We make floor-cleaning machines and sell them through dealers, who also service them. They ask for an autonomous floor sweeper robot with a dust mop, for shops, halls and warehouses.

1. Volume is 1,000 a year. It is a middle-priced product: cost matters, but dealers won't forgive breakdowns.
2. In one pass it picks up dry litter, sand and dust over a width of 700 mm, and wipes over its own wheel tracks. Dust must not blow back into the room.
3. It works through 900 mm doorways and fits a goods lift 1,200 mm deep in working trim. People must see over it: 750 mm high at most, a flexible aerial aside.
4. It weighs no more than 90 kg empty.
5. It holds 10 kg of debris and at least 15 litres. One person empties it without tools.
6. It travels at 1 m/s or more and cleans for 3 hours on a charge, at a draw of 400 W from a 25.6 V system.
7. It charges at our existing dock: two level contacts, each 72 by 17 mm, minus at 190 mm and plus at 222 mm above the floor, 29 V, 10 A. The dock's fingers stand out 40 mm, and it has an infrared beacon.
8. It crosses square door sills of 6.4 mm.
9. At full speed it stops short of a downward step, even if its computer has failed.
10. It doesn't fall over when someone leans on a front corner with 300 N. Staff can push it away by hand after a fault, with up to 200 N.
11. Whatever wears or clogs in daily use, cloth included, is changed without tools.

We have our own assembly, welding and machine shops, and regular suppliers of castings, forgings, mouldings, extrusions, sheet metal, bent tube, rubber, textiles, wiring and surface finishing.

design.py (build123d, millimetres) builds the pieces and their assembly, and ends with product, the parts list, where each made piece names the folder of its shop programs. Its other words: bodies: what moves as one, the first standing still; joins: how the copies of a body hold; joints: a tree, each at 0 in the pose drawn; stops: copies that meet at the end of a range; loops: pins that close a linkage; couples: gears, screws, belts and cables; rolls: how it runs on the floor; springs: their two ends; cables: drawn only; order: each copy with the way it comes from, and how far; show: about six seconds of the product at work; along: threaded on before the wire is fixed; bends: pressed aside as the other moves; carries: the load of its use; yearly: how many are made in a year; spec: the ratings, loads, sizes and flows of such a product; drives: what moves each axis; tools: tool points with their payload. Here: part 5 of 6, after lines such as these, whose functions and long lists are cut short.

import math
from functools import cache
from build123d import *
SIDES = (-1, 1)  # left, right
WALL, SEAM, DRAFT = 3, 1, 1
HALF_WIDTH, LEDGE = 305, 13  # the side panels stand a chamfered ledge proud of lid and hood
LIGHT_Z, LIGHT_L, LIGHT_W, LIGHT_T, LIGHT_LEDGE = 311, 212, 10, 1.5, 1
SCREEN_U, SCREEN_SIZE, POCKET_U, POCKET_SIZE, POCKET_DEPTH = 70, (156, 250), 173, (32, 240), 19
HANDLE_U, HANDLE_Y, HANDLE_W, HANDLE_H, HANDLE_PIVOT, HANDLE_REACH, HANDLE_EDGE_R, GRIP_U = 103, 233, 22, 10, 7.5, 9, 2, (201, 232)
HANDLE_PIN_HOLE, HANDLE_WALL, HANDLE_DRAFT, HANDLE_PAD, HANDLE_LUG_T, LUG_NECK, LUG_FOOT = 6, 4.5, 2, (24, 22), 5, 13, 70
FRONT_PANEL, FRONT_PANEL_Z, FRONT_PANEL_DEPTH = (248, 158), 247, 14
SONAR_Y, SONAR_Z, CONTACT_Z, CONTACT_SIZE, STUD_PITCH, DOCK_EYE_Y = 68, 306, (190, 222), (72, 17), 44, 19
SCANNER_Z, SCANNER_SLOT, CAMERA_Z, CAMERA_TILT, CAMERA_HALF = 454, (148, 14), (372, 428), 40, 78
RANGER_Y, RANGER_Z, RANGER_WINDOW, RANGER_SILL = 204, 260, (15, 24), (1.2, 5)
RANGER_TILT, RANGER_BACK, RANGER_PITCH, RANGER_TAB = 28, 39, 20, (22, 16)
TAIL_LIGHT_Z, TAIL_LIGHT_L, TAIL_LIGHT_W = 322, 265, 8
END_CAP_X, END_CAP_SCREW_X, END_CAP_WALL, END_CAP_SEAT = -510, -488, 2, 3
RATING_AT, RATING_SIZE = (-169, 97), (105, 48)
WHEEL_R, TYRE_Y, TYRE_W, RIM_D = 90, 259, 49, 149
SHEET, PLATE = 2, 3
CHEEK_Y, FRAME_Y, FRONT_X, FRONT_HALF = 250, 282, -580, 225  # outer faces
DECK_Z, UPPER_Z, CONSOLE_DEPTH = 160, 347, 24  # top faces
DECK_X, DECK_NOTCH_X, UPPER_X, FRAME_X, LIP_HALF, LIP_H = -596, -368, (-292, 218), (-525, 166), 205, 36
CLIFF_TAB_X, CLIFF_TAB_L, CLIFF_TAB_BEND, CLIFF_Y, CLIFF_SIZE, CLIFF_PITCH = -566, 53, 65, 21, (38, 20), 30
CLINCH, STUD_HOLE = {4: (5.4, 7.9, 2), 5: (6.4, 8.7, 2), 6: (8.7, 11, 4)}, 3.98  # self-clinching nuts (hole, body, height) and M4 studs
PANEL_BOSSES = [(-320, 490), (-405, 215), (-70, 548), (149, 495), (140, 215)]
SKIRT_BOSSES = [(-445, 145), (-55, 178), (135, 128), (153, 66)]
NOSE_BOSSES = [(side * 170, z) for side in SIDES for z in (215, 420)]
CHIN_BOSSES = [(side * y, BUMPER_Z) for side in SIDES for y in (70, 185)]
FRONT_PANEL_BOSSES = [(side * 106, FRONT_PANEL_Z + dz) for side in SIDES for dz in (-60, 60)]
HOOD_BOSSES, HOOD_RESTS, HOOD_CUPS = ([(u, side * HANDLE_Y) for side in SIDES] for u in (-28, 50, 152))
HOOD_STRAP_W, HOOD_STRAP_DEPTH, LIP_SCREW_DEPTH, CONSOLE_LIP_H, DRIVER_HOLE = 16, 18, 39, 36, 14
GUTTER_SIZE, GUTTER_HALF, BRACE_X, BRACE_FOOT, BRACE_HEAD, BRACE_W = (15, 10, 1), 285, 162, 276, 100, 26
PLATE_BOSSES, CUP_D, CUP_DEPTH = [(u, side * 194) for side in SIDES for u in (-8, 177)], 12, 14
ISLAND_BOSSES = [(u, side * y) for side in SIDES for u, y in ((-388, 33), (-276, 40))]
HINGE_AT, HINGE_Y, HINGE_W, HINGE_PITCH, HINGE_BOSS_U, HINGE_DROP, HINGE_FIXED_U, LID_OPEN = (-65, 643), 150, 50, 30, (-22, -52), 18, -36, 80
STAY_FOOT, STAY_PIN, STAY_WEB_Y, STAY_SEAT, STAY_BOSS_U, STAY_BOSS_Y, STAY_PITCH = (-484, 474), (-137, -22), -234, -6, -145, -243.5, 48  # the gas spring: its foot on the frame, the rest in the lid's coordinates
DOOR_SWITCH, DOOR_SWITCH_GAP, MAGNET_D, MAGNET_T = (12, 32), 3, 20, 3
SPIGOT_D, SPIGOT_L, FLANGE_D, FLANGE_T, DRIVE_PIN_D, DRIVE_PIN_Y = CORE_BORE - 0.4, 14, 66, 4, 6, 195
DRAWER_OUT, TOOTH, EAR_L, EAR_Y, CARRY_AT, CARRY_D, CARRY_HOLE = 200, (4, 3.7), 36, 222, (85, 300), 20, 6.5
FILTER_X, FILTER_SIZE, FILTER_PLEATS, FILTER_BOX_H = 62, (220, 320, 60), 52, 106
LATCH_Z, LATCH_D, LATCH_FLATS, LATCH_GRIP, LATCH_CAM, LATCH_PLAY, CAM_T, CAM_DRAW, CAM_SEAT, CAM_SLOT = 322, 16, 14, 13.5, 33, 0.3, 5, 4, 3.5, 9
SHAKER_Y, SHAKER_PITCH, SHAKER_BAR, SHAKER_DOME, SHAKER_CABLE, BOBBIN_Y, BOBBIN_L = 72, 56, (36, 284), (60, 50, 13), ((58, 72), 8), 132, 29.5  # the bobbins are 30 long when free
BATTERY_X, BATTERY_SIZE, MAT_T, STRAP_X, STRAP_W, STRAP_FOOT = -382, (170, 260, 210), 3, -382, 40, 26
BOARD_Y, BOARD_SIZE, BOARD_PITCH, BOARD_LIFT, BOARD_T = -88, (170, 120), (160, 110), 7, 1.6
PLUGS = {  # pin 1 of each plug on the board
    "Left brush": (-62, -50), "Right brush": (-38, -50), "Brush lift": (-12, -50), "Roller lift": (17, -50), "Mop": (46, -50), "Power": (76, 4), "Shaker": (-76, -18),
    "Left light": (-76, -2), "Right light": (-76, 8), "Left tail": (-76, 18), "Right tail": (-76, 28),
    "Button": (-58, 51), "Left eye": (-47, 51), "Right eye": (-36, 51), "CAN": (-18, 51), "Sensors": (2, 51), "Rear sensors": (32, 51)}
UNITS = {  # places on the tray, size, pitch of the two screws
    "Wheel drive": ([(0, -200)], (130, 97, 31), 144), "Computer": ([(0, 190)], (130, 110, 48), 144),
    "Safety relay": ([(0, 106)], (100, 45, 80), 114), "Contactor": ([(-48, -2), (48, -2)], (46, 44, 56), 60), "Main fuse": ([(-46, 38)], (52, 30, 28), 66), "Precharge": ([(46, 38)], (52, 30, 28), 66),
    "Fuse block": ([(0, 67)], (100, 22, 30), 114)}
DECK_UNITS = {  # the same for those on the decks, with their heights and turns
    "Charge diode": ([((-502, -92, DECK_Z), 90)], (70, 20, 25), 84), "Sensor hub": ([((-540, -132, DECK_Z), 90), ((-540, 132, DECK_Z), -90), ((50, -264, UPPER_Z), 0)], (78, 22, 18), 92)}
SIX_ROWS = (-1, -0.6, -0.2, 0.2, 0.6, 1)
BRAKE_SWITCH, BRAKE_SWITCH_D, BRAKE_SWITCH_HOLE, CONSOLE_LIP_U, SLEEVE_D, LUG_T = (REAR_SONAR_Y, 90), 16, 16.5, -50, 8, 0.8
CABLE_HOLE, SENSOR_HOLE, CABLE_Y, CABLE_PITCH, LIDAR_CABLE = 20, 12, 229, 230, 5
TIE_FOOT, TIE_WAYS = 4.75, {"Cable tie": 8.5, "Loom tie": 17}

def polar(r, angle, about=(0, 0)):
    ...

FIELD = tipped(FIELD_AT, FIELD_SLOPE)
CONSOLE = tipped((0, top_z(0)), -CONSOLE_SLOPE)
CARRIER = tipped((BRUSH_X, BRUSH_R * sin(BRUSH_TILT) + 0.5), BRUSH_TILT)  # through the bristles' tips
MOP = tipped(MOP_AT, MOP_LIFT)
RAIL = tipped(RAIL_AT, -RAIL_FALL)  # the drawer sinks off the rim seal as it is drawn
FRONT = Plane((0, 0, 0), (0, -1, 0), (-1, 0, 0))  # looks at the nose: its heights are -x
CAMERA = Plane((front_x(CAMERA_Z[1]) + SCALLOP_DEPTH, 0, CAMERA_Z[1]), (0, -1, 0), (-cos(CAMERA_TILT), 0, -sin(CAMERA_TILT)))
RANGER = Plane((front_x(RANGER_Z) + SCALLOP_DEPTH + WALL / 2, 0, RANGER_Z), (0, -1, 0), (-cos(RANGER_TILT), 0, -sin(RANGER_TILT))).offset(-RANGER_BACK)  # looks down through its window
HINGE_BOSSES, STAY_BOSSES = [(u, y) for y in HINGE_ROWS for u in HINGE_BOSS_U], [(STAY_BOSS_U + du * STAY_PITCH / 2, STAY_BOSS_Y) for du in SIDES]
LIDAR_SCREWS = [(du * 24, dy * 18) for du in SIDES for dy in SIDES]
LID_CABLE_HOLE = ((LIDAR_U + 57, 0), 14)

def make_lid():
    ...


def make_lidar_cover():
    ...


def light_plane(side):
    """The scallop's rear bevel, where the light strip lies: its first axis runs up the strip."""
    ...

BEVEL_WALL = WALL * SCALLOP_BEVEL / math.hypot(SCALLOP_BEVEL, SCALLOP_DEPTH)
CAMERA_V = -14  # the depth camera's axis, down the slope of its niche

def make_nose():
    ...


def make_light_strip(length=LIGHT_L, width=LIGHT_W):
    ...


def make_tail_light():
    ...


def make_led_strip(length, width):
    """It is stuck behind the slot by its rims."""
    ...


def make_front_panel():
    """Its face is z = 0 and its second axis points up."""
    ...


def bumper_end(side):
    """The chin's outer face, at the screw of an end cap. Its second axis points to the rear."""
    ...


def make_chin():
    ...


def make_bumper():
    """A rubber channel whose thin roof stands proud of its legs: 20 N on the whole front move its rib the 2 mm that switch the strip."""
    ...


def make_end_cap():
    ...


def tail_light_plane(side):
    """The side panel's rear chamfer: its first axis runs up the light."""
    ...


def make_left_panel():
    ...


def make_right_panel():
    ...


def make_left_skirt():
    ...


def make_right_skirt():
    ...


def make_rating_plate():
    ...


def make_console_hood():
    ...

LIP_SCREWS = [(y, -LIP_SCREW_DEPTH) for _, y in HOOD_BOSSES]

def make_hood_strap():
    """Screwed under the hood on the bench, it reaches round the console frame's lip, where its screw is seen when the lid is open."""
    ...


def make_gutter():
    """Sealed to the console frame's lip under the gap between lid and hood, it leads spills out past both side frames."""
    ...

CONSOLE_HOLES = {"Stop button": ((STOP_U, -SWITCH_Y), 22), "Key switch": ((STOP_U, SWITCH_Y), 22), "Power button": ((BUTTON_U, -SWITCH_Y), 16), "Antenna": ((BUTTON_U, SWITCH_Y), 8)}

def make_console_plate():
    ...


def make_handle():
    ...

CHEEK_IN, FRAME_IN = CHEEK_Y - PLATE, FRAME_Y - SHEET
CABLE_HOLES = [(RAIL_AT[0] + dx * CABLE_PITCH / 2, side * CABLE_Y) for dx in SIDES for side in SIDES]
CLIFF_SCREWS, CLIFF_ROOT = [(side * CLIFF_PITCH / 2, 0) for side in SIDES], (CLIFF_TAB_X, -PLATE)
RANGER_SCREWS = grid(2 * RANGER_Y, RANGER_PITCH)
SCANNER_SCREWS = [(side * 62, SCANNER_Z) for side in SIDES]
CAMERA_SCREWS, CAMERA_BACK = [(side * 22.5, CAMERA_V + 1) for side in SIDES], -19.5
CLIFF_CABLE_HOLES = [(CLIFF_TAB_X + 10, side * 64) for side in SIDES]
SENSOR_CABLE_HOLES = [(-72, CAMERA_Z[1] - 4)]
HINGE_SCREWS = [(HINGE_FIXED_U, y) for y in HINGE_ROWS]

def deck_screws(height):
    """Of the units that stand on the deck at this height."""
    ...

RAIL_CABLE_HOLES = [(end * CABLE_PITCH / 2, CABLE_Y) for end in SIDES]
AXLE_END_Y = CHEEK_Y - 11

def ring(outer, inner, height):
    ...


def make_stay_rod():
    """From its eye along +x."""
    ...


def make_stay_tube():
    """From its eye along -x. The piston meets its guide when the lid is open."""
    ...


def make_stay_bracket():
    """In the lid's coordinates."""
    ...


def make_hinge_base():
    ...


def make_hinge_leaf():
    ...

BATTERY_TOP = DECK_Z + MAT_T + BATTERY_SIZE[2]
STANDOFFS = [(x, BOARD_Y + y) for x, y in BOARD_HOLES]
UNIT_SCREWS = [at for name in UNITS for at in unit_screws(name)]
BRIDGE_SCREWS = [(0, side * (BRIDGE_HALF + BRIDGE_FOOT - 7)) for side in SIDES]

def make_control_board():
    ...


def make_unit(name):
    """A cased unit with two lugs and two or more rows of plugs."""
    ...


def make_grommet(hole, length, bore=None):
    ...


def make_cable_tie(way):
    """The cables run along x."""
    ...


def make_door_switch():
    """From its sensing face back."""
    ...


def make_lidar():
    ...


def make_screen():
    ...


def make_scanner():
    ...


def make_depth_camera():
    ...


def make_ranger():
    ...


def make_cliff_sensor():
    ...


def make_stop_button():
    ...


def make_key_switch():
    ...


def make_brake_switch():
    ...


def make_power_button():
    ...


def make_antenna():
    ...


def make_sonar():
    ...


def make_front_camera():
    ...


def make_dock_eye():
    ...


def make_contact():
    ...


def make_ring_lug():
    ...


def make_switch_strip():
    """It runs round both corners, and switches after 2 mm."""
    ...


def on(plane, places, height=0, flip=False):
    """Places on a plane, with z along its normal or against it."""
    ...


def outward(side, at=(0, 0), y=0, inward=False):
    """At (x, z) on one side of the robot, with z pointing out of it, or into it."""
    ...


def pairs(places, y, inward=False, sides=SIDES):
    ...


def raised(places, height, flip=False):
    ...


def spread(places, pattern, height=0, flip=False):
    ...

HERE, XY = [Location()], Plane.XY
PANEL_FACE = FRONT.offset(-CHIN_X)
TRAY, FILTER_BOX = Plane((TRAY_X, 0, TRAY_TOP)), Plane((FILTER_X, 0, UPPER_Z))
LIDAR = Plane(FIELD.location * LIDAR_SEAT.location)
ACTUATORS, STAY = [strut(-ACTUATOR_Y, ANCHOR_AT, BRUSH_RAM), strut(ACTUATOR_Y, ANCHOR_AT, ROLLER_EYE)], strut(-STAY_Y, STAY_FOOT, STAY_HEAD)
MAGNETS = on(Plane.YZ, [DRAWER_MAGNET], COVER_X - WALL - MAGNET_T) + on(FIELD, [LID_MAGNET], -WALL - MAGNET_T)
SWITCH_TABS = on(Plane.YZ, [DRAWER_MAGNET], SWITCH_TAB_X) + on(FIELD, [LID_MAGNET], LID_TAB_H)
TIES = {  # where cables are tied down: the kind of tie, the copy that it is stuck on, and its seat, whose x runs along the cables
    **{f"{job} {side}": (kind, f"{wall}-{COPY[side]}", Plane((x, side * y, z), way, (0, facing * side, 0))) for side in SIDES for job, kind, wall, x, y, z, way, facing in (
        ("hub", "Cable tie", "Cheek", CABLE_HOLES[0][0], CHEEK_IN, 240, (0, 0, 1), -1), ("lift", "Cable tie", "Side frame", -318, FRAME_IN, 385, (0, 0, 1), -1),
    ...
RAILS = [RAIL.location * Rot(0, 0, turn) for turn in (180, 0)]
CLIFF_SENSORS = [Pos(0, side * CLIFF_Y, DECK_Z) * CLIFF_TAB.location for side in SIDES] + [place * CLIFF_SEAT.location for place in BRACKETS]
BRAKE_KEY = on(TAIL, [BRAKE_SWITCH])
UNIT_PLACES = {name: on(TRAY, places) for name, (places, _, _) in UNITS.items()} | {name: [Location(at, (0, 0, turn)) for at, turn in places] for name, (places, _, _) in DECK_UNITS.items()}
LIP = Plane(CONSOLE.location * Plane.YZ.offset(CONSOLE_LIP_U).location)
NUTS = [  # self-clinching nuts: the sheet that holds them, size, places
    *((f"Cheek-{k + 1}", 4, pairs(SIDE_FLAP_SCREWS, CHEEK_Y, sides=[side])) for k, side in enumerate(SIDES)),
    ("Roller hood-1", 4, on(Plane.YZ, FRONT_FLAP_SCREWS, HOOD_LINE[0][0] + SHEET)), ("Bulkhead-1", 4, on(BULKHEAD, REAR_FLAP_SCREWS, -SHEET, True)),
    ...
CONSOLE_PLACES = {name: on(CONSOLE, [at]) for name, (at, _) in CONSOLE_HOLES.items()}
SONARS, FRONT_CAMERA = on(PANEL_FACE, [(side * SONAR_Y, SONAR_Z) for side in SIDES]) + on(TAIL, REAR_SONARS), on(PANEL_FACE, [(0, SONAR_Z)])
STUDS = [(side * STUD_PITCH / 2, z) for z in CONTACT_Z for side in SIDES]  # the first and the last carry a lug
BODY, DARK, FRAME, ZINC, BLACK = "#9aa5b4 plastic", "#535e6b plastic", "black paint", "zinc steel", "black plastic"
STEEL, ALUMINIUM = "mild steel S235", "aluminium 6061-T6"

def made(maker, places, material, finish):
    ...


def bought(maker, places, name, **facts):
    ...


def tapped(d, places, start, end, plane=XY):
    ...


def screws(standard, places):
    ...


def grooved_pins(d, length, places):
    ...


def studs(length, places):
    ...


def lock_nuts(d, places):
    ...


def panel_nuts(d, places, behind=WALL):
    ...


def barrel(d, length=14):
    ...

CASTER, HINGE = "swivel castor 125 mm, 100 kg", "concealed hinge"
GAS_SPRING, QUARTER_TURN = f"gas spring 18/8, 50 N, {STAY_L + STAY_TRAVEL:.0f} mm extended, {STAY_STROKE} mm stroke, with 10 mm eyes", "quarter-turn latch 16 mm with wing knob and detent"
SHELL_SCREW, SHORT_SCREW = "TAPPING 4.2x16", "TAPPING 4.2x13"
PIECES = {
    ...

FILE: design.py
    "Standoff": bought(lambda: ring(4.2, 3, PLATE + BOARD_LIFT), on(TRAY, STANDOFFS, -PLATE), "STANDOFF M3x10"),
    "Control board": made(make_control_board, on(TRAY, [(0, BOARD_Y)], BOARD_LIFT), "FR4", "green"),
    "Board screw": screws("ISO7380 M3x8", on(TRAY, STANDOFFS, BOARD_LIFT + BOARD_T)),
    **{name: bought(lambda name=name: make_unit(name), UNIT_PLACES[name], sold_as, material=material, finish=finish, grams=grams) for name, sold_as, material, finish, grams in (
        ("Wheel drive", "dual servo drive 24 V, 2 x 15 A, 30 A peak, CAN, with brake outputs and safe torque off", "aluminium", "black paint", 430), ("Computer", "fanless navigation computer 24 V 25 W with IMU and radio", "aluminium", "aluminium", 750),
        ("Safety relay", "two-channel safety relay 24 V, 15 ms, with four outputs and safety edge, sensor, feedback, reset and muting inputs", "PC", "yellow plastic", 250), ("Contactor", "DC contactor 24 V 80 A with mirror contact and coil diode", "PBT", BLACK, 200), ("Main fuse", "fuse holder with 50 A fuse", "PBT", BLACK, 60),
        ("Precharge", "precharge relay 24 V with a 4.7 ohm resistor and a coil output that closes when less than 2 V lie across it", "PBT", BLACK, 60),
        ("Fuse block", "distribution block with minus and CAN terminals and blade fuses of 3, 5, 10, 10 and 20 A", "PBT", BLACK, 70), ("Charge diode", "ideal diode module 20 A with 15 A fuse", "aluminium", "aluminium", 50),
        ("Sensor hub", "potted six-port junction box for 5 V, CAN and a series switching loop", "PBT", BLACK, 45))},
    "Unit screw": screws("ISO7380 M4x8", on(TRAY, UNIT_SCREWS, 3) + on(TRAY, BRIDGE_SCREWS, SHEET)),
    "Deck unit screw": screws("ISO7380 M4x8", [place for z in (DECK_Z, UPPER_Z) for place in on(XY, deck_screws(z), z + 3)]),
    "Brake switch": bought(make_brake_switch, BRAKE_KEY, "key switch 16 mm, 24 V 3 A, two changeover contacts", material="stainless steel", finish="stainless steel", grams=18, threads=barrel(BRAKE_SWITCH_D)),
    "Brake switch nut": panel_nuts(BRAKE_SWITCH_D, BRAKE_KEY, PLATE),
    "Door switch": bought(make_door_switch, raised(MAGNETS, -DOOR_SWITCH_GAP), "magnetic safety switch M12 x 1, two reed contacts, 8 mm range", material="PBT", finish="red plastic", grams=10, threads=barrel(*DOOR_SWITCH)),
    "Door switch nut": panel_nuts(DOOR_SWITCH[0], SWITCH_TABS + raised(SWITCH_TABS, -SHEET, True), SHEET),
    **{name: bought(lambda way=way: make_cable_tie(way), [seat.location for kind, _, seat in TIES.values() if kind == name], f"cable tie for {way} mm on a self-adhesive mount", material="PA6", finish=BLACK, grams=1.5) for name, way in TIE_WAYS.items()},
    **{name: bought(lambda hole=hole, length=length: make_grommet(hole, length), places, f"split cable grommet for a {hole} mm hole, {length} mm grip", material="rubber", finish="black rubber", grams=2) for name, hole, length, places in (
        ("Bay grommet", CABLE_HOLE, SHEET, on(XY, CABLE_HOLES, UPPER_Z) + spread(RAILS, RAIL_CABLE_HOLES, -SHEET, True)), ("Deck grommet", CABLE_HOLE, PLATE, on(XY, CLIFF_CABLE_HOLES, DECK_Z)),
        ("Small grommet", SENSOR_HOLE, SHEET, on(FRONT, SENSOR_CABLE_HOLES, -FRONT_X)), ("Box grommet", SHAKER_CABLE[1], WALL, on(FILTER_BOX, SHAKER_CABLE[:1], FILTER_BOX_H)))},
    "Scanner": bought(make_scanner, on(FRONT, [(0, SCANNER_Z)], -FRONT_X), "solid-state line ranging module 5 V", material="PC", finish=BLACK, grams=70, threads=tapped(3, [(y, 0) for y, _ in SCANNER_SCREWS], 0, 6)),
    "Depth camera": bought(make_depth_camera, on(CAMERA, [(0, CAMERA_V)], CAMERA_BACK), "stereo depth camera USB 5 V", material="aluminium", finish=BLACK, grams=60, threads=tapped(3, [(y, 1) for y, _ in CAMERA_SCREWS], 0, 6)),

    "Ranger": bought(make_ranger, on(RANGER, [(side * RANGER_Y, 0) for side in SIDES]),
                     "time-of-flight distance sensor 5 V, 20 ms, with CAN and a switching output", material="PC", finish=BLACK, grams=12, threads=tapped(3, [(0, dz * RANGER_PITCH / 2) for dz in SIDES], 0, 6)),
    "Cliff sensor": bought(make_cliff_sensor, CLIFF_SENSORS, "time-of-flight floor sensor 5 V with CAN and a switching output", material="PC", finish=BLACK, grams=10),
    "Camera screw": screws("ISO7380 M3x6", on(CAMERA, CAMERA_SCREWS, CAMERA_BACK - SHEET, True)),
    "Sensor screw": screws("ISO7380 M3x6", on(FRONT, SCANNER_SCREWS, -FRONT_X - SHEET, True) + on(RANGER, RANGER_SCREWS, -SHEET, True) + spread(CLIFF_SENSORS, CLIFF_SCREWS, 3)),
    # nose
    "Chin": made(make_chin, HERE, "ABS", DARK),
    "Switch strip": bought(make_switch_strip, HERE, "self-adhesive safety edge switch strip 12 x 9, 770 long", material="rubber", finish="yellow rubber", grams=70),
    "Bumper": made(make_bumper, HERE, "rubber EPDM", "#1c2128 rubber"),
    "End cap": made(make_end_cap, [bumper_end(side).location for side in SIDES], "ABS", "#2c343e plastic"),
    "Bumper screw": screws("ISO7380 M4x16", [bumper_end(side).offset(END_CAP_SEAT).location for side in SIDES]),
    "Bumper nut": lock_nuts(4, raised([bumper_end(side).location for side in SIDES], -WALL, True)),
    "Chin screw": screws(SHELL_SCREW, on(FRONT, CHIN_BOSSES, -DECK_X - PLATE, True)),
    "Nose": made(make_nose, HERE, "ABS", BODY),
    "Nose screw": screws(SHELL_SCREW, on(FRONT, NOSE_BOSSES, -FRONT_X - SHEET, True)),
    "Light strip": made(make_light_strip, [light_plane(side).offset(-LIGHT_T).location for side in SIDES], "acrylic", "#d5dfe4 plastic"),
    "LED strip": bought(lambda: make_led_strip(LIGHT_L, LIGHT_W), [light_plane(side).offset(-BEVEL_WALL).location for side in SIDES], "self-adhesive dot-free LED strip 24 V 2 W, 214 x 12", material="silicone", finish="white plastic", grams=7),
    "Front panel": made(make_front_panel, on(PANEL_FACE, [(0, FRONT_PANEL_Z)]), "ABS", "#66748c plastic"),
    "Front panel screw": screws(SHORT_SCREW, on(PANEL_FACE, FRONT_PANEL_BOSSES, -FRONT_PANEL_DEPTH - WALL, True)),
    "Sonar": bought(make_sonar, SONARS, "ultrasonic sensor M18, 5 V", material="PBT", finish="white plastic", grams=20, threads=barrel(18)),
    "Sonar nut": panel_nuts(18, SONARS),
    "Front camera": bought(make_front_camera, FRONT_CAMERA, "barrel camera M12, USB 5 V", material="aluminium", finish=BLACK, grams=12, threads=barrel(12)),
    "Front camera nut": panel_nuts(12, FRONT_CAMERA),
    "Dock eye": bought(make_dock_eye, on(PANEL_FACE, [(side * DOCK_EYE_Y, sum(CONTACT_Z) / 2) for side in SIDES], -WALL - 1), "infrared phototransistor 5 mm", material="epoxy", finish=BLACK, grams=0.3),
    "Contact": made(make_contact, on(PANEL_FACE, [(0, z) for z in CONTACT_Z]), "brass C260", "nickel"),
    "Contact stud": studs(16, on(PANEL_FACE, STUDS, SHEET, True)),
    "Contact sleeve": bought(lambda: ring(SLEEVE_D, 4.3, WALL), on(PANEL_FACE, STUDS, 0, True), "brass spacer 4.3 x 8 x 3", material="brass", finish="nickel", grams=0.9),  # the nut clamps metal on metal, past the panel
    "Contact washer": bought(lambda: ring(12, 4.3, 1), on(PANEL_FACE, STUDS, -WALL, True), "brass washer ISO 7093 M4", material="brass", finish="nickel", grams=0.8),
    "Ring lug": bought(make_ring_lug, [place * Rot(0, 0, 180 * k) for k, place in enumerate(on(PANEL_FACE, STUDS[::3], -WALL - 1, True))], "ring terminal M4 for 2.5 mm2, angled", material="copper", finish="tin", grams=1.5),
    "Contact nut": lock_nuts(4, on(PANEL_FACE, STUDS[::3], -WALL - 1 - LUG_T, True) + on(PANEL_FACE, STUDS[1:3], -WALL - 1, True)),
    # sides
    "Left skirt": made(make_left_skirt, HERE, "ABS", DARK),
    "Right skirt": made(make_right_skirt, HERE, "ABS", DARK),
    "Left panel": made(make_left_panel, HERE, "ABS", BODY),
    "Right panel": made(make_right_panel, HERE, "ABS", BODY),
    "Tail light": made(make_tail_light, [tail_light_plane(side).offset(-LIGHT_T).location for side in SIDES], "acrylic", "#d5dfe4 plastic"),
    "Tail LED strip": bought(lambda: make_led_strip(TAIL_LIGHT_L, TAIL_LIGHT_W), [tail_light_plane(side).offset(-WALL).location for side in SIDES], "self-adhesive dot-free LED strip 24 V 2 W, 267 x 10", material="silicone", finish="white plastic", grams=7),
    "Side screw": screws(SHELL_SCREW, pairs(SKIRT_BOSSES + PANEL_BOSSES, FRAME_IN, True)),
    "Rating plate": made(make_rating_plate, [outward(-1, RATING_AT, HALF_WIDTH)], "aluminium 5052-H32", "black paint"),
    # lid
    "Lid": made(make_lid, [FIELD.location], "ABS", BODY),
    "Lid grommet": bought(lambda: make_grommet(LID_CABLE_HOLE[1], WALL, LIDAR_CABLE), on(FIELD, LID_CABLE_HOLE[:1]), "sealing grommet IP67 for a 14 mm hole and a 5 mm cable", material="rubber", finish="black rubber", grams=2),
    "Lidar": bought(make_lidar, [LIDAR.location], "3D lidar, 360 degrees, 24 V 6.5 W", material="aluminium", finish="#0c1830 plastic", grams=265, threads=tapped(3, LIDAR_SCREWS, 0, 6)),
    "Lidar screw": screws("ISO7380 M3x8", on(LIDAR, LIDAR_SCREWS, -WALL, True)),
    "Lidar cover": made(make_lidar_cover, [FIELD.location], "ABS", BODY),
    "Lidar cover screw": screws(SHORT_SCREW, on(FIELD, ISLAND_BOSSES, -WALL, True)),
    "Hinge base": bought(make_hinge_base, [Pos(0, side * HINGE_Y) for side in SIDES], HINGE, material="zinc", finish=ZINC, grams=45),
    "Hinge leaf": bought(make_hinge_leaf, [Pos(0, side * HINGE_Y) for side in SIDES], HINGE, material="zinc", finish=ZINC, grams=60),
    "Stay bracket": made(make_stay_bracket, [FIELD.location], STEEL, ZINC),
    "Gas spring rod": bought(make_stay_rod, STAY[:1], GAS_SPRING, material="steel", finish="chrome", grams=100),
    "Gas spring tube": bought(make_stay_tube, STAY[1:], GAS_SPRING, material="steel", finish="black paint", grams=130),
    "Lid screw": screws(SHELL_SCREW, on(FIELD, HINGE_BOSSES, -HINGE_DROP - 3, True) + on(FIELD, STAY_BOSSES, STAY_SEAT - PLATE, True)),
    "Hinge base screw, thread lock": screws("ISO7380 M5x8", on(CONSOLE, HINGE_SCREWS, 3 - CONSOLE_DEPTH)),
    # console
    "Console hood": made(make_console_hood, [CONSOLE.location], "ABS", BODY),
    "Console plate": made(make_console_plate, [CONSOLE.location], "PC-ABS", "#6c7682 plastic"),
    "Plate screw": screws(SHORT_SCREW, on(CONSOLE, PLATE_BOSSES, -CUP_DEPTH - WALL, True)),
    "Hood strap": made(make_hood_strap, on(CONSOLE, [(0, y) for _, y in HOOD_BOSSES]), STEEL, ZINC),
    "Hood strap screw": screws(SHORT_SCREW, on(CONSOLE, HOOD_BOSSES, -HOOD_STRAP_DEPTH - SHEET, True)),
    "Console screw": screws("ISO7380 M4x10", on(CONSOLE, HOOD_CUPS, WALL - CONSOLE_DEPTH) + on(LIP, LIP_SCREWS, -SHEET, True)),
    "Gutter": made(make_gutter, [CONSOLE.location * Location((CONSOLE_LIP_U - GUTTER_SIZE[0] / 2, 0, -CONSOLE_DEPTH - CONSOLE_LIP_H), (0, 0, 90))], "aluminium 6063-T6", "aluminium"),
    "Screen": bought(make_screen, on(CONSOLE, [(SCREEN_U, 0)]), "touchscreen 10.1 inch, 24 V 8 W, with adhesive gasket", material="PC", finish="#1d6f9c plastic", grams=480),
    "Stop button": bought(make_stop_button, raised(CONSOLE_PLACES["Stop button"], 1), "emergency stop button 22 mm, two NC contacts", material="PA6", finish="#b81420 plastic", grams=45, threads=barrel(22)),
    "Stop collar": bought(lambda: ring(52, 22.3, 1), CONSOLE_PLACES["Stop button"], "legend ring for a 22 mm emergency stop", material="PVC", finish="#e6e05a plastic", grams=2),
    "Key switch": bought(make_key_switch, CONSOLE_PLACES["Key switch"], "key switch 22 mm", material="zinc", finish="#3c4350 plastic", grams=60, threads=barrel(22)),
    "Switch nut": panel_nuts(22, CONSOLE_PLACES["Stop button"] + CONSOLE_PLACES["Key switch"]),
    "Power button": bought(make_power_button, CONSOLE_PLACES["Power button"], "push button 16 mm", material="stainless steel", finish="stainless steel", grams=15, threads=barrel(16)),
    "Power button nut": panel_nuts(16, CONSOLE_PLACES["Power button"]),
    "Antenna": bought(make_antenna, CONSOLE_PLACES["Antenna"], "whip antenna 300 mm, panel mount", material="TPU", finish=BLACK, grams=35, threads=barrel(8)),
    "Antenna nut": panel_nuts(8, CONSOLE_PLACES["Antenna"]),
    "Handle": made(make_handle, [CONSOLE.location], "aluminium A356", "#4a5460 paint"),
    "Handle pin": grooved_pins(HANDLE_PIN_HOLE, HANDLE_W - 2, [CONSOLE.location * place for place in pairs([(HANDLE_U, HANDLE_PIVOT)], HANDLE_Y)]),
}


def copies(name):
    shape = PIECES[name]["maker"]()
    return [place * shape for place in PIECES[name]["places"]]


if __name__ == "__main__":
    assembly = Compound(children=[
        *copies("Cheek"),  # Cheek
        *copies("Side frame"),  # Side frame
        *copies("Front deck"),  # Front deck
        *copies("Upper deck"),  # Upper deck
        *copies("Roller hood"),  # Roller hood
        *copies("Bulkhead"),  # Bulkhead
        *copies("Front frame"),  # Front frame
        *copies("Console frame"),  # Console frame
        *copies("Console brace"),  # Console brace
        *copies("Handle lug"),  # Handle lug
        *copies("Handle pad"),  # Handle pad
        *copies("Cross tie"),  # Cross tie
        *copies("Battery stop"),  # Battery stop
        *copies("M4 clinch nut"),  # M4 clinch nut
        *copies("M5 clinch nut"),  # M5 clinch nut
        *copies("M6 clinch nut"),  # M6 clinch nut
        *copies("Hopper rail"),  # Hopper rail
        *copies("Drawer guide"),  # Drawer guide
        *copies("Deflector"),  # Deflector
        *copies("Cliff bracket"),  # Cliff bracket
        *copies("Caster mount"),  # Caster mount
        *copies("Tip skid"),  # Tip skid
        *copies("Wheel bracket"),  # Wheel bracket
        *copies("Hub motor stator"),  # Hub motor stator
        *copies("Hub motor rotor"),  # Hub motor rotor
        *copies("Tyre"),  # Tyre
        *copies("Axle nut, thread lock"),  # Axle nut, thread lock
        *copies("Wheel lock washer"),  # Wheel lock washer
        *copies("Wheel screw"),  # Wheel screw
        *copies("Wheel cover"),  # Wheel cover
        *copies("Wheel cover screw, nylon patch"),  # Wheel cover screw, nylon patch
        *copies("Scraper"),  # Scraper
        *copies("Scraper screw, thread lock"),  # Scraper screw, thread lock
        *copies("Hub cap"),  # Hub cap
        *copies("Caster plate"),  # Caster plate
        *copies("Caster fork"),  # Caster fork
        *copies("Caster wheel"),  # Caster wheel
        *copies("Caster screw, thread lock"),  # Caster screw, thread lock
        *copies("Pivot bush"),  # Pivot bush
        *copies("Cross shaft"),  # Cross shaft
        *copies("Collar"),  # Collar
        *copies("Collar set screw, thread lock"),  # Collar set screw, thread lock
        *copies("Idler arm"),  # Idler arm
        *copies("Drive arm"),  # Drive arm
        *copies("Arm clamp"),  # Arm clamp
        *copies("Clamp screw, thread lock"),  # Clamp screw, thread lock
        *copies("Arm screw, thread lock"),  # Arm screw, thread lock
        *copies("Roller shaft"),  # Roller shaft
        *copies("Drive hub"),  # Drive hub
        *copies("Drive pin"),  # Drive pin
        *copies("Idler shaft"),  # Idler shaft
        *copies("Idler hub"),  # Idler hub
        *copies("Idler spring"),  # Idler spring
        *copies("Roller brush"),  # Roller brush
        *copies("Bearing 2RS inner ring"),  # Bearing 2RS inner ring
        *copies("Bearing 2RS outer ring"),  # Bearing 2RS outer ring
        *copies("Bearing housing"),  # Bearing housing
        *copies("Housing screw, thread lock"),  # Housing screw, thread lock
        *copies("Roller motor"),  # Roller motor
        *copies("Roller motor shaft"),  # Roller motor shaft
        *copies("Motor screw, thread lock"),  # Motor screw, thread lock
        *copies("Motor pulley"),  # Motor pulley
        *copies("Roller pulley"),  # Roller pulley
        *copies("Belt"),  # Belt
        *copies("Pulley screw, thread lock"),  # Pulley screw, thread lock
        *copies("Roller washer"),  # Roller washer
        *copies("Roller screw, thread lock"),  # Roller screw, thread lock
        *copies("Front flap"),  # Front flap
        *copies("Cross flap"),  # Cross flap
        *copies("Cross strip"),  # Cross strip
        *copies("Side flap"),  # Side flap
        *copies("Side strip"),  # Side strip
        *copies("Front flap screw, nylon patch"),  # Front flap screw, nylon patch
        *copies("Flap screw, nylon patch"),  # Flap screw, nylon patch
        *copies("Actuator case"),  # Actuator case
        *copies("Actuator rod"),  # Actuator rod
        *copies("Lift link"),  # Lift link
        *copies("Link bush"),  # Link bush
        *copies("Anchor post"),  # Anchor post
        *copies("Brush post"),  # Brush post
        *copies("Roller post"),  # Roller post
        *copies("Mop post"),  # Mop post
        *copies("Short post"),  # Short post
        *copies("Carrier bush"),  # Carrier bush
        *copies("Anchor post washer"),  # Anchor post washer
        *copies("Brush post washer"),  # Brush post washer
        *copies("Roller post washer"),  # Roller post washer
        *copies("Mop post washer"),  # Mop post washer
        *copies("Short post washer"),  # Short post washer
        *copies("Carrier bush washer"),  # Carrier bush washer
        *copies("Anchor post screw, thread lock"),  # Anchor post screw, thread lock
        *copies("Brush post screw, thread lock"),  # Brush post screw, thread lock
        *copies("Roller post screw, thread lock"),  # Roller post screw, thread lock
        *copies("Mop post screw, thread lock"),  # Mop post screw, thread lock
        *copies("Short post screw, thread lock"),  # Short post screw, thread lock
        *copies("Carrier bush screw"),  # Carrier bush screw
        *copies("Brush post nut"),  # Brush post nut
        *copies("Carrier nut"),  # Carrier nut
        *copies("Brush carrier"),  # Brush carrier
        *copies("Torque tube"),  # Torque tube
        *copies("Brush motor"),  # Brush motor
        *copies("Brush motor shaft"),  # Brush motor shaft
        *copies("Brush motor screw, thread lock"),  # Brush motor screw, thread lock
        *copies("Brush hub"),  # Brush hub
        *copies("Hub set screw, thread lock"),  # Hub set screw, thread lock
        *copies("Side brush"),  # Side brush
        *copies("Bristles"),  # Bristles
        *copies("Side brush screw, nylon patch"),  # Side brush screw, nylon patch
        *copies("Mop motor"),  # Mop motor
        *copies("Mop motor shaft"),  # Mop motor shaft
        *copies("Mop motor screw, thread lock"),  # Mop motor screw, thread lock
        *copies("Left mop arm"),  # Left mop arm
        *copies("Right mop arm"),  # Right mop arm
        *copies("Mop crank"),  # Mop crank
        *copies("Dog screw, thread lock"),  # Dog screw, thread lock
        *copies("Peg screw, thread lock"),  # Peg screw, thread lock
        *copies("Mop plate"),  # Mop plate
        *copies("Mop bracket"),  # Mop bracket
        *copies("Mop lug"),  # Mop lug
        *copies("Mop screw, nylon patch"),  # Mop screw, nylon patch
        *copies("Mop cloth"),  # Mop cloth
        *copies("Hopper"),  # Hopper
        *copies("Carry bar"),  # Carry bar
        *copies("Carry bar washer"),  # Carry bar washer
        *copies("Carry bar screw, nylon patch"),  # Carry bar screw, nylon patch
        *copies("Rear cover"),  # Rear cover
        *copies("Rear cover screw"),  # Rear cover screw
        *copies("Magnet"),  # Magnet
        *copies("Latch housing"),  # Latch housing
        *copies("Latch knob"),  # Latch knob
        *copies("Latch bar"),  # Latch bar
        *copies("Latch nut"),  # Latch nut
        *copies("Latch cam"),  # Latch cam
        *copies("Latch screw, thread lock"),  # Latch screw, thread lock
        *copies("Buffer"),  # Buffer
        *copies("Buffer nut"),  # Buffer nut
        *copies("Mouth seal"),  # Mouth seal
        *copies("Rim seal"),  # Rim seal
        *copies("Filter"),  # Filter
        *copies("Filter gasket"),  # Filter gasket
        *copies("Filter frame"),  # Filter frame
        *copies("Filter screw"),  # Filter screw
        *copies("Filter box"),  # Filter box
        *copies("Filter insert"),  # Filter insert
        *copies("Box stud"),  # Box stud
        *copies("Box washer"),  # Box washer
        *copies("Box nut"),  # Box nut
        *copies("Fan"),  # Fan
        *copies("Exhaust duct"),  # Exhaust duct
        *copies("Shaker bar"),  # Shaker bar
        *copies("Shaker stud"),  # Shaker stud
        *copies("Bobbin stud"),  # Bobbin stud
        *copies("Shaker"),  # Shaker
        *copies("Shaker nut"),  # Shaker nut
        *copies("Bobbin"),  # Bobbin
        *copies("Bobbin washer"),  # Bobbin washer
        *copies("Bobbin screw, nylon patch"),  # Bobbin screw, nylon patch
        *copies("Fan washer"),  # Fan washer
        *copies("Fan screw, nylon patch"),  # Fan screw, nylon patch
        *copies("Battery mat"),  # Battery mat
        *copies("Battery"),  # Battery
        *copies("Battery strap"),  # Battery strap
        *copies("Strap pad"),  # Strap pad
        *copies("Strap screw, nylon patch"),  # Strap screw, nylon patch
        *copies("Tray"),  # Tray
        *copies("Tray screw"),  # Tray screw
        *copies("Harness bridge"),  # Harness bridge
        *copies("Standoff"),  # Standoff
        *copies("Control board"),  # Control board
        *copies("Board screw"),  # Board screw
        *copies("Wheel drive"),  # Wheel drive
        *copies("Computer"),  # Computer
        *copies("Safety relay"),  # Safety relay
        *copies("Contactor"),  # Contactor
        *copies("Main fuse"),  # Main fuse
        *copies("Precharge"),  # Precharge
        *copies("Fuse block"),  # Fuse block
        *copies("Charge diode"),  # Charge diode
        *copies("Sensor hub"),  # Sensor hub
        *copies("Unit screw"),  # Unit screw
        *copies("Deck unit screw"),  # Deck unit screw
        *copies("Brake switch"),  # Brake switch
        *copies("Brake switch nut"),  # Brake switch nut
        *copies("Door switch"),  # Door switch
        *copies("Door switch nut"),  # Door switch nut
        *copies("Cable tie"),  # Cable tie
        *copies("Loom tie"),  # Loom tie
        *copies("Bay grommet"),  # Bay grommet
        *copies("Deck grommet"),  # Deck grommet
        *copies("Small grommet"),  # Small grommet
        *copies("Box grommet"),  # Box grommet
        *copies("Scanner"),  # Scanner
        *copies("Depth camera"),  # Depth camera
        *copies("Ranger"),  # Ranger
        *copies("Cliff sensor"),  # Cliff sensor
        *copies("Camera screw"),  # Camera screw
        *copies("Sensor screw"),  # Sensor screw
        *copies("Chin"),  # Chin
        *copies("Switch strip"),  # Switch strip
        *copies("Bumper"),  # Bumper
        *copies("End cap"),  # End cap
        *copies("Bumper screw"),  # Bumper screw
        *copies("Bumper nut"),  # Bumper nut
        *copies("Chin screw"),  # Chin screw
        *copies("Nose"),  # Nose
        *copies("Nose screw"),  # Nose screw
        *copies("Light strip"),  # Light strip
        *copies("LED strip"),  # LED strip
        *copies("Front panel"),  # Front panel
        *copies("Front panel screw"),  # Front panel screw
        *copies("Sonar"),  # Sonar
        *copies("Sonar nut"),  # Sonar nut
        *copies("Front camera"),  # Front camera
        *copies("Front camera nut"),  # Front camera nut
        *copies("Dock eye"),  # Dock eye
        *copies("Contact"),  # Contact
        *copies("Contact stud"),  # Contact stud
        *copies("Contact sleeve"),  # Contact sleeve
        *copies("Contact washer"),  # Contact washer
        *copies("Ring lug"),  # Ring lug
        *copies("Contact nut"),  # Contact nut
        *copies("Left skirt"),  # Left skirt
        *copies("Right skirt"),  # Right skirt
        *copies("Left panel"),  # Left panel
        *copies("Right panel"),  # Right panel
        *copies("Tail light"),  # Tail light
        *copies("Tail LED strip"),  # Tail LED strip
        *copies("Side screw"),  # Side screw
        *copies("Rating plate"),  # Rating plate
        *copies("Lid"),  # Lid
        *copies("Lid grommet"),  # Lid grommet
        *copies("Lidar"),  # Lidar
        *copies("Lidar screw"),  # Lidar screw
        *copies("Lidar cover"),  # Lidar cover
        *copies("Lidar cover screw"),  # Lidar cover screw
        *copies("Hinge base"),  # Hinge base
        *copies("Hinge leaf"),  # Hinge leaf
        *copies("Stay bracket"),  # Stay bracket
        *copies("Gas spring rod"),  # Gas spring rod
        *copies("Gas spring tube"),  # Gas spring tube
        *copies("Lid screw"),  # Lid screw
        *copies("Hinge base screw, thread lock"),  # Hinge base screw, thread lock
        *copies("Console hood"),  # Console hood
        *copies("Console plate"),  # Console plate
        *copies("Plate screw"),  # Plate screw
        *copies("Hood strap"),  # Hood strap
        *copies("Hood strap screw"),  # Hood strap screw
        *copies("Console screw"),  # Console screw
        *copies("Gutter"),  # Gutter
        *copies("Screen"),  # Screen
        *copies("Stop button"),  # Stop button
        *copies("Stop collar"),  # Stop collar
        *copies("Key switch"),  # Key switch
        *copies("Switch nut"),  # Switch nut
        *copies("Power button"),  # Power button
        *copies("Power button nut"),  # Power button nut
        *copies("Antenna"),  # Antenna
        *copies("Antenna nut"),  # Antenna nut
        *copies("Handle"),  # Handle
        *copies("Handle pin"),  # Handle pin
    ])


# ---- The product

def every(*names):
    return [f"{name}-{k + 1}" for name in names for k in range(len(PIECES[name]["places"]))]


def one_side(side, *names):
    """The first half of a piece's copies is on the left."""
    return [copy for name in names for k, copy in enumerate(every(name)) if (2 * k < len(every(name))) == (side < 0)]


def put(names, way=None, travel=80):
    return {"put": names, **({"from": list(way), "travel": travel} if way else {})}


def along(name, travel=50, sign=1, only=None):
    """Steps that bring each copy in along its own z, as a screw comes."""
    ways = {}
    for copy, place in zip(every(name), PIECES[name]["places"]):
        if only is None or copy in only:
            ways.setdefault(tuple(round(sign * v, 4) + 0.0 for v in Plane(place).z_dir), []).append(copy)
    return [put(names, way, travel) for way, names in ways.items()]


def singly(name, travel, onward=lambda at: [], only=None):
    """One step a copy: out along its own z, and onward from there."""
    ways = [Plane(place).z_dir * travel for place in PIECES[name]["places"]]
    return [{"put": [copy], "path": [list(way), *map(list, onward(place.position + way))]} for copy, place, way in zip(every(name), PIECES[name]["places"], ways) if only is None or copy in only]


def group(name, steps, way=None, travel=300, path=None):
    return [{"group": name, "steps": steps}, {"put": [f"@{name}"], "path": path} if path else put([f"@{name}"], way, travel)]


def post(name, k=1):
    return [f"{part}-{k}" for part in (name, f"{name} washer", f"{name} screw, thread lock")]


def pinned(name, k=1):
    """Steps that close a post with its washer and screw."""
    return along(f"{name} washer", 20, only=post(name, k)) + along(f"{name} screw, thread lock", only=post(name, k))


NUT_SHEETS = {copy: sheet for d in CLINCH for copy, sheet in zip(every(f"M{d} clinch nut"), (sheet for sheet, size, places in NUTS if size == d for _ in places))}


def with_nuts(copies):
    return copies + [nut for nut, sheet in NUT_SHEETS.items() if sheet in copies]


def clinched(sheet):
    """Steps that lay a sheet down and press its nuts in."""
    return [put([sheet]), *(step for d in CLINCH for step in along(f"M{d} clinch nut", 15, only=with_nuts([sheet])))]


def point(at, y=0):
    return [at[0], y, at[1]]


def hinge(name, parent, body, at, axis=(0, 1, 0), **more):
    return {"name": name, "type": "hinge", "on": parent, "moves": body, "at": list(at), "axis": list(axis), **more}


def slide(name, parent, body, place, **more):
    """Along the x of a place."""
    return {"name": name, "type": "slide", "on": parent, "moves": body, "at": list(place.position), "axis": list(Plane(place).x_dir), **more}


UP, DOWN, AHEAD, BEHIND, LEFT, RIGHT = (0, 0, 1), (0, 0, -1), (-1, 0, 0), (1, 0, 0), (0, -1, 0), (0, 1, 0)
NAMED = dict(zip(SIDES, ("left", "right")))
WELDS = [("Roller hood", "Cheek"), ("Bulkhead", "Cheek"), ("Front deck", "Cheek"), ("Upper deck", "Cheek"), ("Front deck", "Side frame"), ("Upper deck", "Side frame"), ("Front frame", "Side frame"), ("Console frame", "Side frame"),
         ("Front deck", "Caster mount"), ("Front deck", "Roller hood"), ("Front deck", "Front frame"), ("Console frame", "Handle lug"), ("Cross tie", "Cheek"), ("Front deck", "Battery stop"),
         ("Console brace", "Upper deck"), ("Console brace", "Console frame"), ("Tip skid", "Front deck"), ("Tip skid", "Roller hood"), ("Roller hood", "Bulkhead"), ("Torque tube", "Brush carrier"),
         ("Caster mount", "Roller hood"), ("Roller hood", "Deflector"), ("Mop plate", "Mop bracket"), ("Mop plate", "Mop lug")]  # MIG, stitched
ONE_TO_ONE = [("Hopper rail", "Cheek", "weld"), ("Drawer guide", "Cheek", "weld"), ("Handle pad", "Handle lug", "weld"), ("Pivot bush", "Cheek", "press"), ("Hub cap", "Wheel cover", "glue")]
BONDS = [("Mouth seal", "Bulkhead"), ("Rim seal", "Upper deck"), ("Light strip", "Nose"), ("Switch strip", "Chin"), ("Bumper", "Chin"), ("Rating plate", "Left skirt"), ("Screen", "Console plate"),
         ("Dock eye", "Front panel"), ("Battery mat", "Front deck"), ("Strap pad", "Battery strap"), ("Filter gasket", "Filter"), ("LED strip", "Nose"), ("Exhaust duct", "Fan"), ("Gutter", "Console frame")]
STUCK_ON = {"Tail LED strip": ["Left panel-1", "Right panel-1"], "Tail light": ["Left panel-1", "Right panel-1"],
            "Magnet": ["Rear cover-1", "Lid-1"], **{name: [host for kind, host, _ in TIES.values() if kind == name] for name in TIE_WAYS}}
PRESSED = [("Standoff", "Tray"), ("Box stud", "Upper deck"), ("Shaker stud", "Shaker bar"), ("Bobbin stud", "Shaker bar"),  # self-clinching, as are the contacts' studs: their flush heads aren't drawn
           ("Filter insert", "Filter box"),  # melted in with a hot tip
           ("Handle pin", "Handle"), ("Drive pin", "Roller shaft")]
LID_TIES, BRIDGE_TIES = ([tie for name in TIE_WAYS for tie, host in zip(every(name), STUCK_ON[name]) if host == copy] for copy in ("Lid-1", "Harness bridge-1"))
FRAME_TIES = [tie for tie in every(*TIE_WAYS) if tie not in LID_TIES + BRIDGE_TIES]

ORDER = [
    *clinched("Cheek-1"), *group("roller hood", [*clinched("Roller hood-1"), *along("Deflector", sign=-1)], RIGHT, 80), *group("bulkhead", clinched("Bulkhead-1"), RIGHT, 80), put(["Cross tie-1"], RIGHT), put(["Hopper rail-1", "Drawer guide-1"], RIGHT),
    *group("right cheek", [*clinched("Cheek-2"), put(["Hopper rail-2", "Drawer guide-2"], LEFT)], RIGHT),
    *group("deck", [*clinched("Front deck-1"), *group("caster mount", clinched("Caster mount-1"), DOWN, 80), *along("Battery stop")], UP), *group("upper deck", [*clinched("Upper deck-1"), *along("Box stud", sign=-1)], UP, 80),
    *group("left side frame", clinched("Side frame-1"), LEFT, 80), put(["Side frame-2"], RIGHT), *along("Cliff bracket"), put(["Front frame-1"], UP, 400), put(every("Tip skid"), DOWN, 150), put(["Console brace-1"], UP),
    *group("console frame", [*clinched("Console frame-1"), *along("Handle lug"), *along("Handle pad")], CONSOLE.z_dir),
    *along("Bay grommet", 30), *along("Deck grommet", 30), *along("Small grommet", 30), *(step for name in TIE_WAYS for step in singly(name, 45, only=FRAME_TIES)), put(["Gutter-1"], -CONSOLE.x_dir),
    *(step for name in (*DECK_UNITS, "Deck unit screw") for step in singly(name, 50, lambda at: [(0, -80, 0)] if at.Z > UPPER_Z else [(130, 0, 0), (0, 0, 400)])),
    *along("Pivot bush", 60), put(every("Collar"), DOWN), *group("drive arm", clinched("Drive arm-1"), path=[[20, 0, 0], [0, 0, -300]]), put(["Cross shaft-1"], LEFT, 600), *along("Collar set screw, thread lock"),
    put(["Idler arm-1"], LEFT), *along("Arm clamp"), *along("Arm screw, thread lock"), *along("Clamp screw, thread lock"),
    {"put": every("Roller motor", "Roller motor shaft"), "path": [[0, -43, 0], [-45, 0, 0], [0, 0, 450]]}, *along("Motor screw, thread lock"),
    put(every("Caster plate", "Caster fork", "Caster wheel"), DOWN, 150), *along("Caster screw, thread lock"),
    put(["Front flap-1"], DOWN), *along("Cross flap", 12), put(every("Cross strip"), DOWN), *along("Side flap", 12), *along("Side strip", 12), *along("Front flap screw, nylon patch", 100), *along("Flap screw, nylon patch", 100),
    *group("drive stub", [put(["Roller shaft-1"]), *along("Drive hub", sign=-1), *along("Drive pin", 80)], path=[[0, -60, 0], [0, 0, -200]]),
    *group("idler stub", [put(["Idler shaft-1"]), *along("Idler spring", 80, -1), *along("Idler hub", 80, -1), put(["Roller washer-1"], RIGHT), put(["Roller screw, thread lock-1"], RIGHT)], path=[[0, 60, 0], [0, 0, -200]]),
    {"put": ["Roller brush-1"], "path": [[0, 0, -200]], "aside": {  # both stubs still slide outward
        **dict.fromkeys(every("Roller shaft", "Drive hub", "Drive pin"), [0, SPIGOT_L + 1, 0]), "Idler hub-1": [0, -30, 0], **dict.fromkeys(["Idler shaft-1", "Idler spring-1", "Roller washer-1", "Roller screw, thread lock-1"], [0, -33, 0])}},
    *(put(one_side(side, "Bearing 2RS inner ring", "Bearing 2RS outer ring"), (0, side, 0)) for side in SIDES), *along("Bearing housing"), *along("Housing screw, thread lock"),
    *along("Roller pulley"), *along("Motor pulley"), *along("Pulley screw, thread lock"),
    {"put": ["Belt-1"], "in_place": "wound"},  # it is endless, and slides on together with the motor's pulley
    *(step for name in ("Roller washer", "Roller screw, thread lock") for step in along(name, only=every(name)[1:])),
    *along("Depth camera"), *along("Camera screw", 30), *along("Scanner"), *along("Ranger"), *along("Cliff sensor", 30), *along("Sensor screw", 30),
    *group("side brush drive", [put(["Brush carrier-1"]), *along("Torque tube", sign=-1), *(put(one_side(side, "Brush motor", "Brush motor shaft"), CARRIER.z_dir) for side in SIDES), *along("Brush motor screw, thread lock"), *along("Brush hub", sign=-1), *along("Hub set screw, thread lock", 20),
                                put(["Short post-1"], LEFT)], DOWN),
    *(step for name in ("Carrier bush", "Carrier bush washer", "Carrier bush screw", "Short post washer", "Short post screw, thread lock") for step in singly(name, 30, lambda at: [(42, 0, 0), (0, 0, -200)], [f"{name}-1"])),
    *along("Carrier nut", 15),
    *singly("Anchor post", 50, lambda at: [(-190, 0, 0), (0, 0, 300)], every("Anchor post")[:2]), *along("Brush post"), *along("Roller post"), *along("Link bush", sign=-1),
    *(step for side in SIDES for step in group(f"{NAMED[side]} actuator", [put(one_side(side, "Actuator case", "Actuator rod")), put(one_side(side, "Lift link"), Plane(ACTUATORS[side > 0][1]).x_dir)],
                                               path=[[0, -side * 30, 0], [0, 0, -12], [-170, 0, 0], [0, 0, 400]])),
    *(step for name in ("Anchor post washer", "Anchor post screw, thread lock") for step in singly(name, 50, lambda at: [(-190, 0, 0), (0, 0, 300)], every(name)[:2])), *pinned("Brush post"), *along("Brush post nut", 20), *pinned("Roller post"),
    *(step for side in SIDES for step in group(f"{NAMED[side]} wheel", [put(one_side(side, "Hub motor stator", "Hub motor rotor", "Tyre")), put(one_side(side, "Wheel bracket"), (0, -side, 0)), put(one_side(side, "Axle nut, thread lock"), (0, -side, 0))], (0, side, 0), 100)),
    *along("Wheel lock washer"), *along("Wheel screw"), put(every("Scraper"), DOWN), *singly("Scraper screw, thread lock", 10, lambda at: [(0, 0, -50)]),
    put(every("Mop motor", "Mop motor shaft"), BEHIND), *along("Mop motor screw, thread lock"), put(["Mop crank-1"], LEFT, 30), *along("Dog screw, thread lock"),
    *along("Short post", only=["Short post-2"]), put(["Right mop arm-1"], LEFT, 30), *pinned("Short post", 2),
    *along("Mop post"), put(["Left mop arm-1"], RIGHT, 30), *pinned("Mop post"), *along("Peg screw, thread lock"),
    put(["Mouth seal-1"], BEHIND, 350), {"put": ["Rim seal-1"], "path": [[0, 0, -0.5], [350, 0, 0]]},
    *group("filter box", [put(["Filter box-1"]), *along("Filter insert"), *along("Fan"), *along("Box grommet"),
                          *along("Fan washer", 120), *along("Fan screw, nylon patch", 120),
                          *group("shaker", [put(["Shaker bar-1"]), *along("Shaker stud", sign=-1), *along("Bobbin stud", sign=-1), *along("Shaker"), *along("Shaker nut"), *along("Bobbin")], DOWN, 130),
                          *along("Bobbin washer"), *along("Bobbin screw, nylon patch")], path=[[0, 0, 18], [-330, 0, 0], [0, 0, 400]]), *along("Box washer", 30), *along("Box nut", 30), put(["Exhaust duct-1"], BEHIND),
    *along("Door switch"), *along("Door switch nut", 22, -1),
    *group("tray", [*clinched("Tray-1"), *along("Standoff", sign=-1), *along("Control board"), *along("Board screw"), put(every(*UNITS), UP),
                    *along("Harness bridge", 120), *along("Unit screw"), *along("Loom tie", 20, only=BRIDGE_TIES)], UP, 350), *along("Tray screw"),
    *group("nose", [put(["Nose-1"]), *along("Light strip", 20), *along("LED strip", 20, -1),
                    *group("front panel", [put(["Front panel-1"]), *along("Sonar", only=every("Sonar")[:2]), *along("Sonar nut", 50, -1, every("Sonar nut")[:2]), *along("Front camera"), *along("Front camera nut", sign=-1), *along("Dock eye", sign=-1),
                                           *group("contacts", [put(every("Contact")), *along("Contact stud", sign=-1)], AHEAD, 30), *along("Contact sleeve"), *along("Contact washer"), *along("Ring lug"), *along("Contact nut")], AHEAD, 60),
                    *along("Front panel screw")], AHEAD), *singly("Nose screw", 30, lambda at: [(0, -at.Y / 2, 0), (0, 0, 400)]),
    *group("chin", [put(["Chin-1"]), put(["Switch strip-1"], AHEAD, 150), put(["Bumper-1"], AHEAD, 170), *along("End cap"), *along("Bumper screw"), *along("Bumper nut")], AHEAD, 200), *along("Chin screw", 30),
    put(["Left skirt-1"], LEFT), put(["Right skirt-1"], RIGHT),
    *(step for k, side in enumerate(SIDES) for step in group(f"{NAMED[side]} panel", [put([f"{NAMED[side].title()} panel-1"]), *along("Tail light", 20, only=[f"Tail light-{k + 1}"]), *along("Tail LED strip", 15, -1, [f"Tail LED strip-{k + 1}"])], (0, side, 0), 80)),
    *singly("Side screw", 24, lambda at: [(0, -at.Y / 2, 0), (400, 0, 0)] * (round(at.X) == SKIRT_BOSSES[1][0])), *along("Rating plate"),  # one a side comes through the cheek
    put(["Battery mat-1"], UP, 450), put(["Battery-1"], UP, 450), *group("strap", [put(["Battery strap-1"]), put(every("Strap pad"), DOWN, 220)], UP, 450), *along("Strap screw, nylon patch"),

    *group("lid", [put(["Lid-1"]), *along("Lid grommet"), *along("Lidar"), *along("Lidar screw"), *along("Lidar cover"), *along("Lidar cover screw"), *along("Magnet", sign=-1, only=["Magnet-2"]), *along("Cable tie", only=LID_TIES),
                   *(put(one_side(side, "Hinge base", "Hinge leaf"), -FIELD.z_dir) for side in SIDES),
                   *group("stay", [*clinched("Stay bracket-1"), put(["Anchor post-4"], LEFT), put(every("Gas spring rod", "Gas spring tube"), LEFT), *pinned("Anchor post", 4), put(["Anchor post-3"], LEFT)], -FIELD.z_dir, 80),
                   *along("Lid screw")], UP, 150), *along("Hinge base screw, thread lock"),
    *(step for name in ("Anchor post washer", "Anchor post screw, thread lock") for step in singly(name, 45, lambda at: [(200, 0, 28), (600, 0, 0)], [f"{name}-3"])),  # put in from above with the lid open
    *group("console", [put(["Console plate-1"]), *along("Screen"), *along("Stop collar"), *along("Stop button"), *along("Key switch"), *along("Power button"), *along("Antenna"),
                       *along("Switch nut", sign=-1), *along("Power button nut", sign=-1), *along("Antenna nut", sign=-1),
                       *along("Console hood", 80, -1), *along("Plate screw"), *along("Sonar", only=every("Sonar")[2:]), *along("Sonar nut", 50, -1, every("Sonar nut")[2:]), *along("Brake switch"), *along("Brake switch nut", sign=-1),
                       *along("Hood strap", sign=-1), *along("Hood strap screw")], CONSOLE.z_dir, 350),
    *along("Console screw", 30, only=every("Console screw")[:2]),
    *singly("Console screw", 30, lambda at: [(0, 0, -70), (-251, 0, -70), (0, 0, -160), (0, math.copysign(41, at.Y), 0), (0, 0, -350)], every("Console screw")[2:]),  # put in from above with the lid open
    *along("Handle"), *along("Handle pin"),
    *({"put": names, "path": [[0, 0, -150], [400, 0, 0]]} for names in (every("Filter", "Filter gasket"), ["Filter frame-1"], every("Filter screw"))),
    *group("drawer", [put(["Rear cover-1"]), *along("Magnet", sign=-1, only=["Magnet-1"]), *along("Buffer"), *along("Buffer nut"), put(every("Latch housing", "Latch knob"), BEHIND), *along("Latch bar", sign=-1), *along("Latch nut", sign=-1),
                      put(["Hopper-1"], AHEAD), *along("Rear cover screw"), put(["Carry bar-1"], UP), *along("Carry bar washer"), *along("Carry bar screw, nylon patch")],
           path=[list(RAIL.x_dir * (DRAWER_OUT - 1)), [0, 0, TOOTH[1] + 0.05], [200, 0, 0]]),  # lifted over its stop
    *({"put": every(name), "path": [[-back, 0, 0], [0, 0, -20], [0, 110, 0], [0, 0, -400]]} for name, back in (("Latch cam", CAM_SEAT + 0.1), ("Latch screw, thread lock", 6.2))),  # fitted before the hopper; the drawer goes in with the cam turned aside
    *group("mop", [put(["Mop plate-1"]), *along("Mop bracket"), *(step for k, side in enumerate(SIDES) for step in group(f"{NAMED[side]} lug", clinched(f"Mop lug-{k + 1}"), MOP.z_dir, 50)), put(["Mop cloth-1"], -MOP.z_dir, 40)],
           path=[list(MOP.x_dir * 12), [100, 0, 0]]), *along("Mop screw, nylon patch"),
    *(put(one_side(side, "Side brush", "Bristles"), -CARRIER.z_dir, 50) for side in SIDES), *along("Side brush screw, nylon patch"), *along("Wheel cover"), *along("Wheel cover screw, nylon patch"), *along("Hub cap"),
]


LAID = {job: [] for job in TIES}


def lane(job, d):
    """The next free place for a cable in a tie, beside those that lie there."""
    kind, host, seat = TIES[job]
    room = (TIE_WAYS[kind] - d) / 2 - 0.25
    at = next(at for at in (polar(r, angle) for r in (room, room / 2, 0) for angle in range(-90, 270, 5)) if all(math.dist(at, there) > (d + other) / 2 for there, other in LAID[job]))
    LAID[job].append((at, d))
    return "lid" if host == "Lid-1" else "frame", seat.from_local_coords((0, at[0], TIE_FOOT + TIE_WAYS[kind] / 2 + at[1])), seat.x_dir


def cable(d, *route, finish="black rubber"):
    """Through ties, points on the frame, or (body, point, the axis that the cable keeps there)."""
    stops = [lane(stop, d) if isinstance(stop, str) else stop if isinstance(tuple(stop)[0], str) else ("frame", Vector(stop), None) for stop in route]
    runs = [(b[1] - a[1]).normalized() for a, b in zip(stops, stops[1:])]
    ways = [runs[0], *((a + b).normalized() for a, b in zip(runs, runs[1:])), runs[-1]]
    return {"d": d, "finish": finish, "through": [[body, list(at), list(way if axis is None else axis * math.copysign(1, axis.dot(way)))] for (body, at, axis), way in zip(stops, ways)]}


def normal(plane, at, body="frame"):
    """A stop where the cable runs along the plane's normal."""
    return body, plane.from_local_coords(at), plane.z_dir


def riding(body, plane, *points):
    return [(body, plane.from_local_coords(p), None) for p in points]


def plug(name, dy=0, row=-1, k=0):
    """On the board, or in a row of a unit."""
    if name in PLUGS:
        return normal(TRAY, (PLUGS[name][0], BOARD_Y + PLUGS[name][1], BOARD_LIFT + BOARD_T + 5))
    _, size, _ = (UNITS | DECK_UNITS)[name]
    return normal(Plane(UNIT_PLACES[name][k]), (row * (size[0] / 2 - 9), dy, size[2] + 7))


def port(hub, number):
    """Of the left (0), right (1) or rear (2) sensor hub."""
    return plug("Sensor hub", 0, SIX_ROWS[number], hub)


def bridge(first, last):
    return [f"bridge {k}" for k in (range(first, last + 1) if first < last else range(first, last - 1, -1))]


def under_console(name, behind):
    return normal(CONSOLE, (*CONSOLE_HOLES[name][0], -behind))


def terminal(y, rise=12):
    return normal(XY, (BATTERY_X + 52, y, BATTERY_TOP + rise))


def facing(x, y, z):
    return normal(Plane.YZ, (y, z, x))


def down_to_hub(side):
    x, y = CABLE_HOLES[0][0], side * (CABLE_Y + 2)
    return [normal(XY, (x, y, UPPER_Z + 4)), normal(XY, (x, y, UPPER_Z - 24)), f"hub {side}", (-52, side * 235, 166), (-18, side * 202, 111), *(normal(Plane.XZ, (0, WHEEL_R, -side * (AXLE_END_Y + dy))) for dy in (-3, 4))]


def to_cliff_sensor(k):
    return [Plane(CLIFF_SENSORS[k]).from_local_coords((0, CLIFF_SIZE[1] / 2 + out, h)) for out, h in ((14, 5), (0, 9))]


def lug(k):
    return normal(Plane(PIECES["Ring lug"]["places"][k]), (9, 0, 9))


def brake_key(dy):
    return normal(Plane(BRAKE_KEY[0]), (dy, 0, -30))


def to_actuator(k, body):
    return [f"lift {SIDES[k]}", (-314, SIDES[k] * 252, 340), *riding(body, Plane(ACTUATORS[k][0]), (130, 29, 0), (105, 29, 0))]
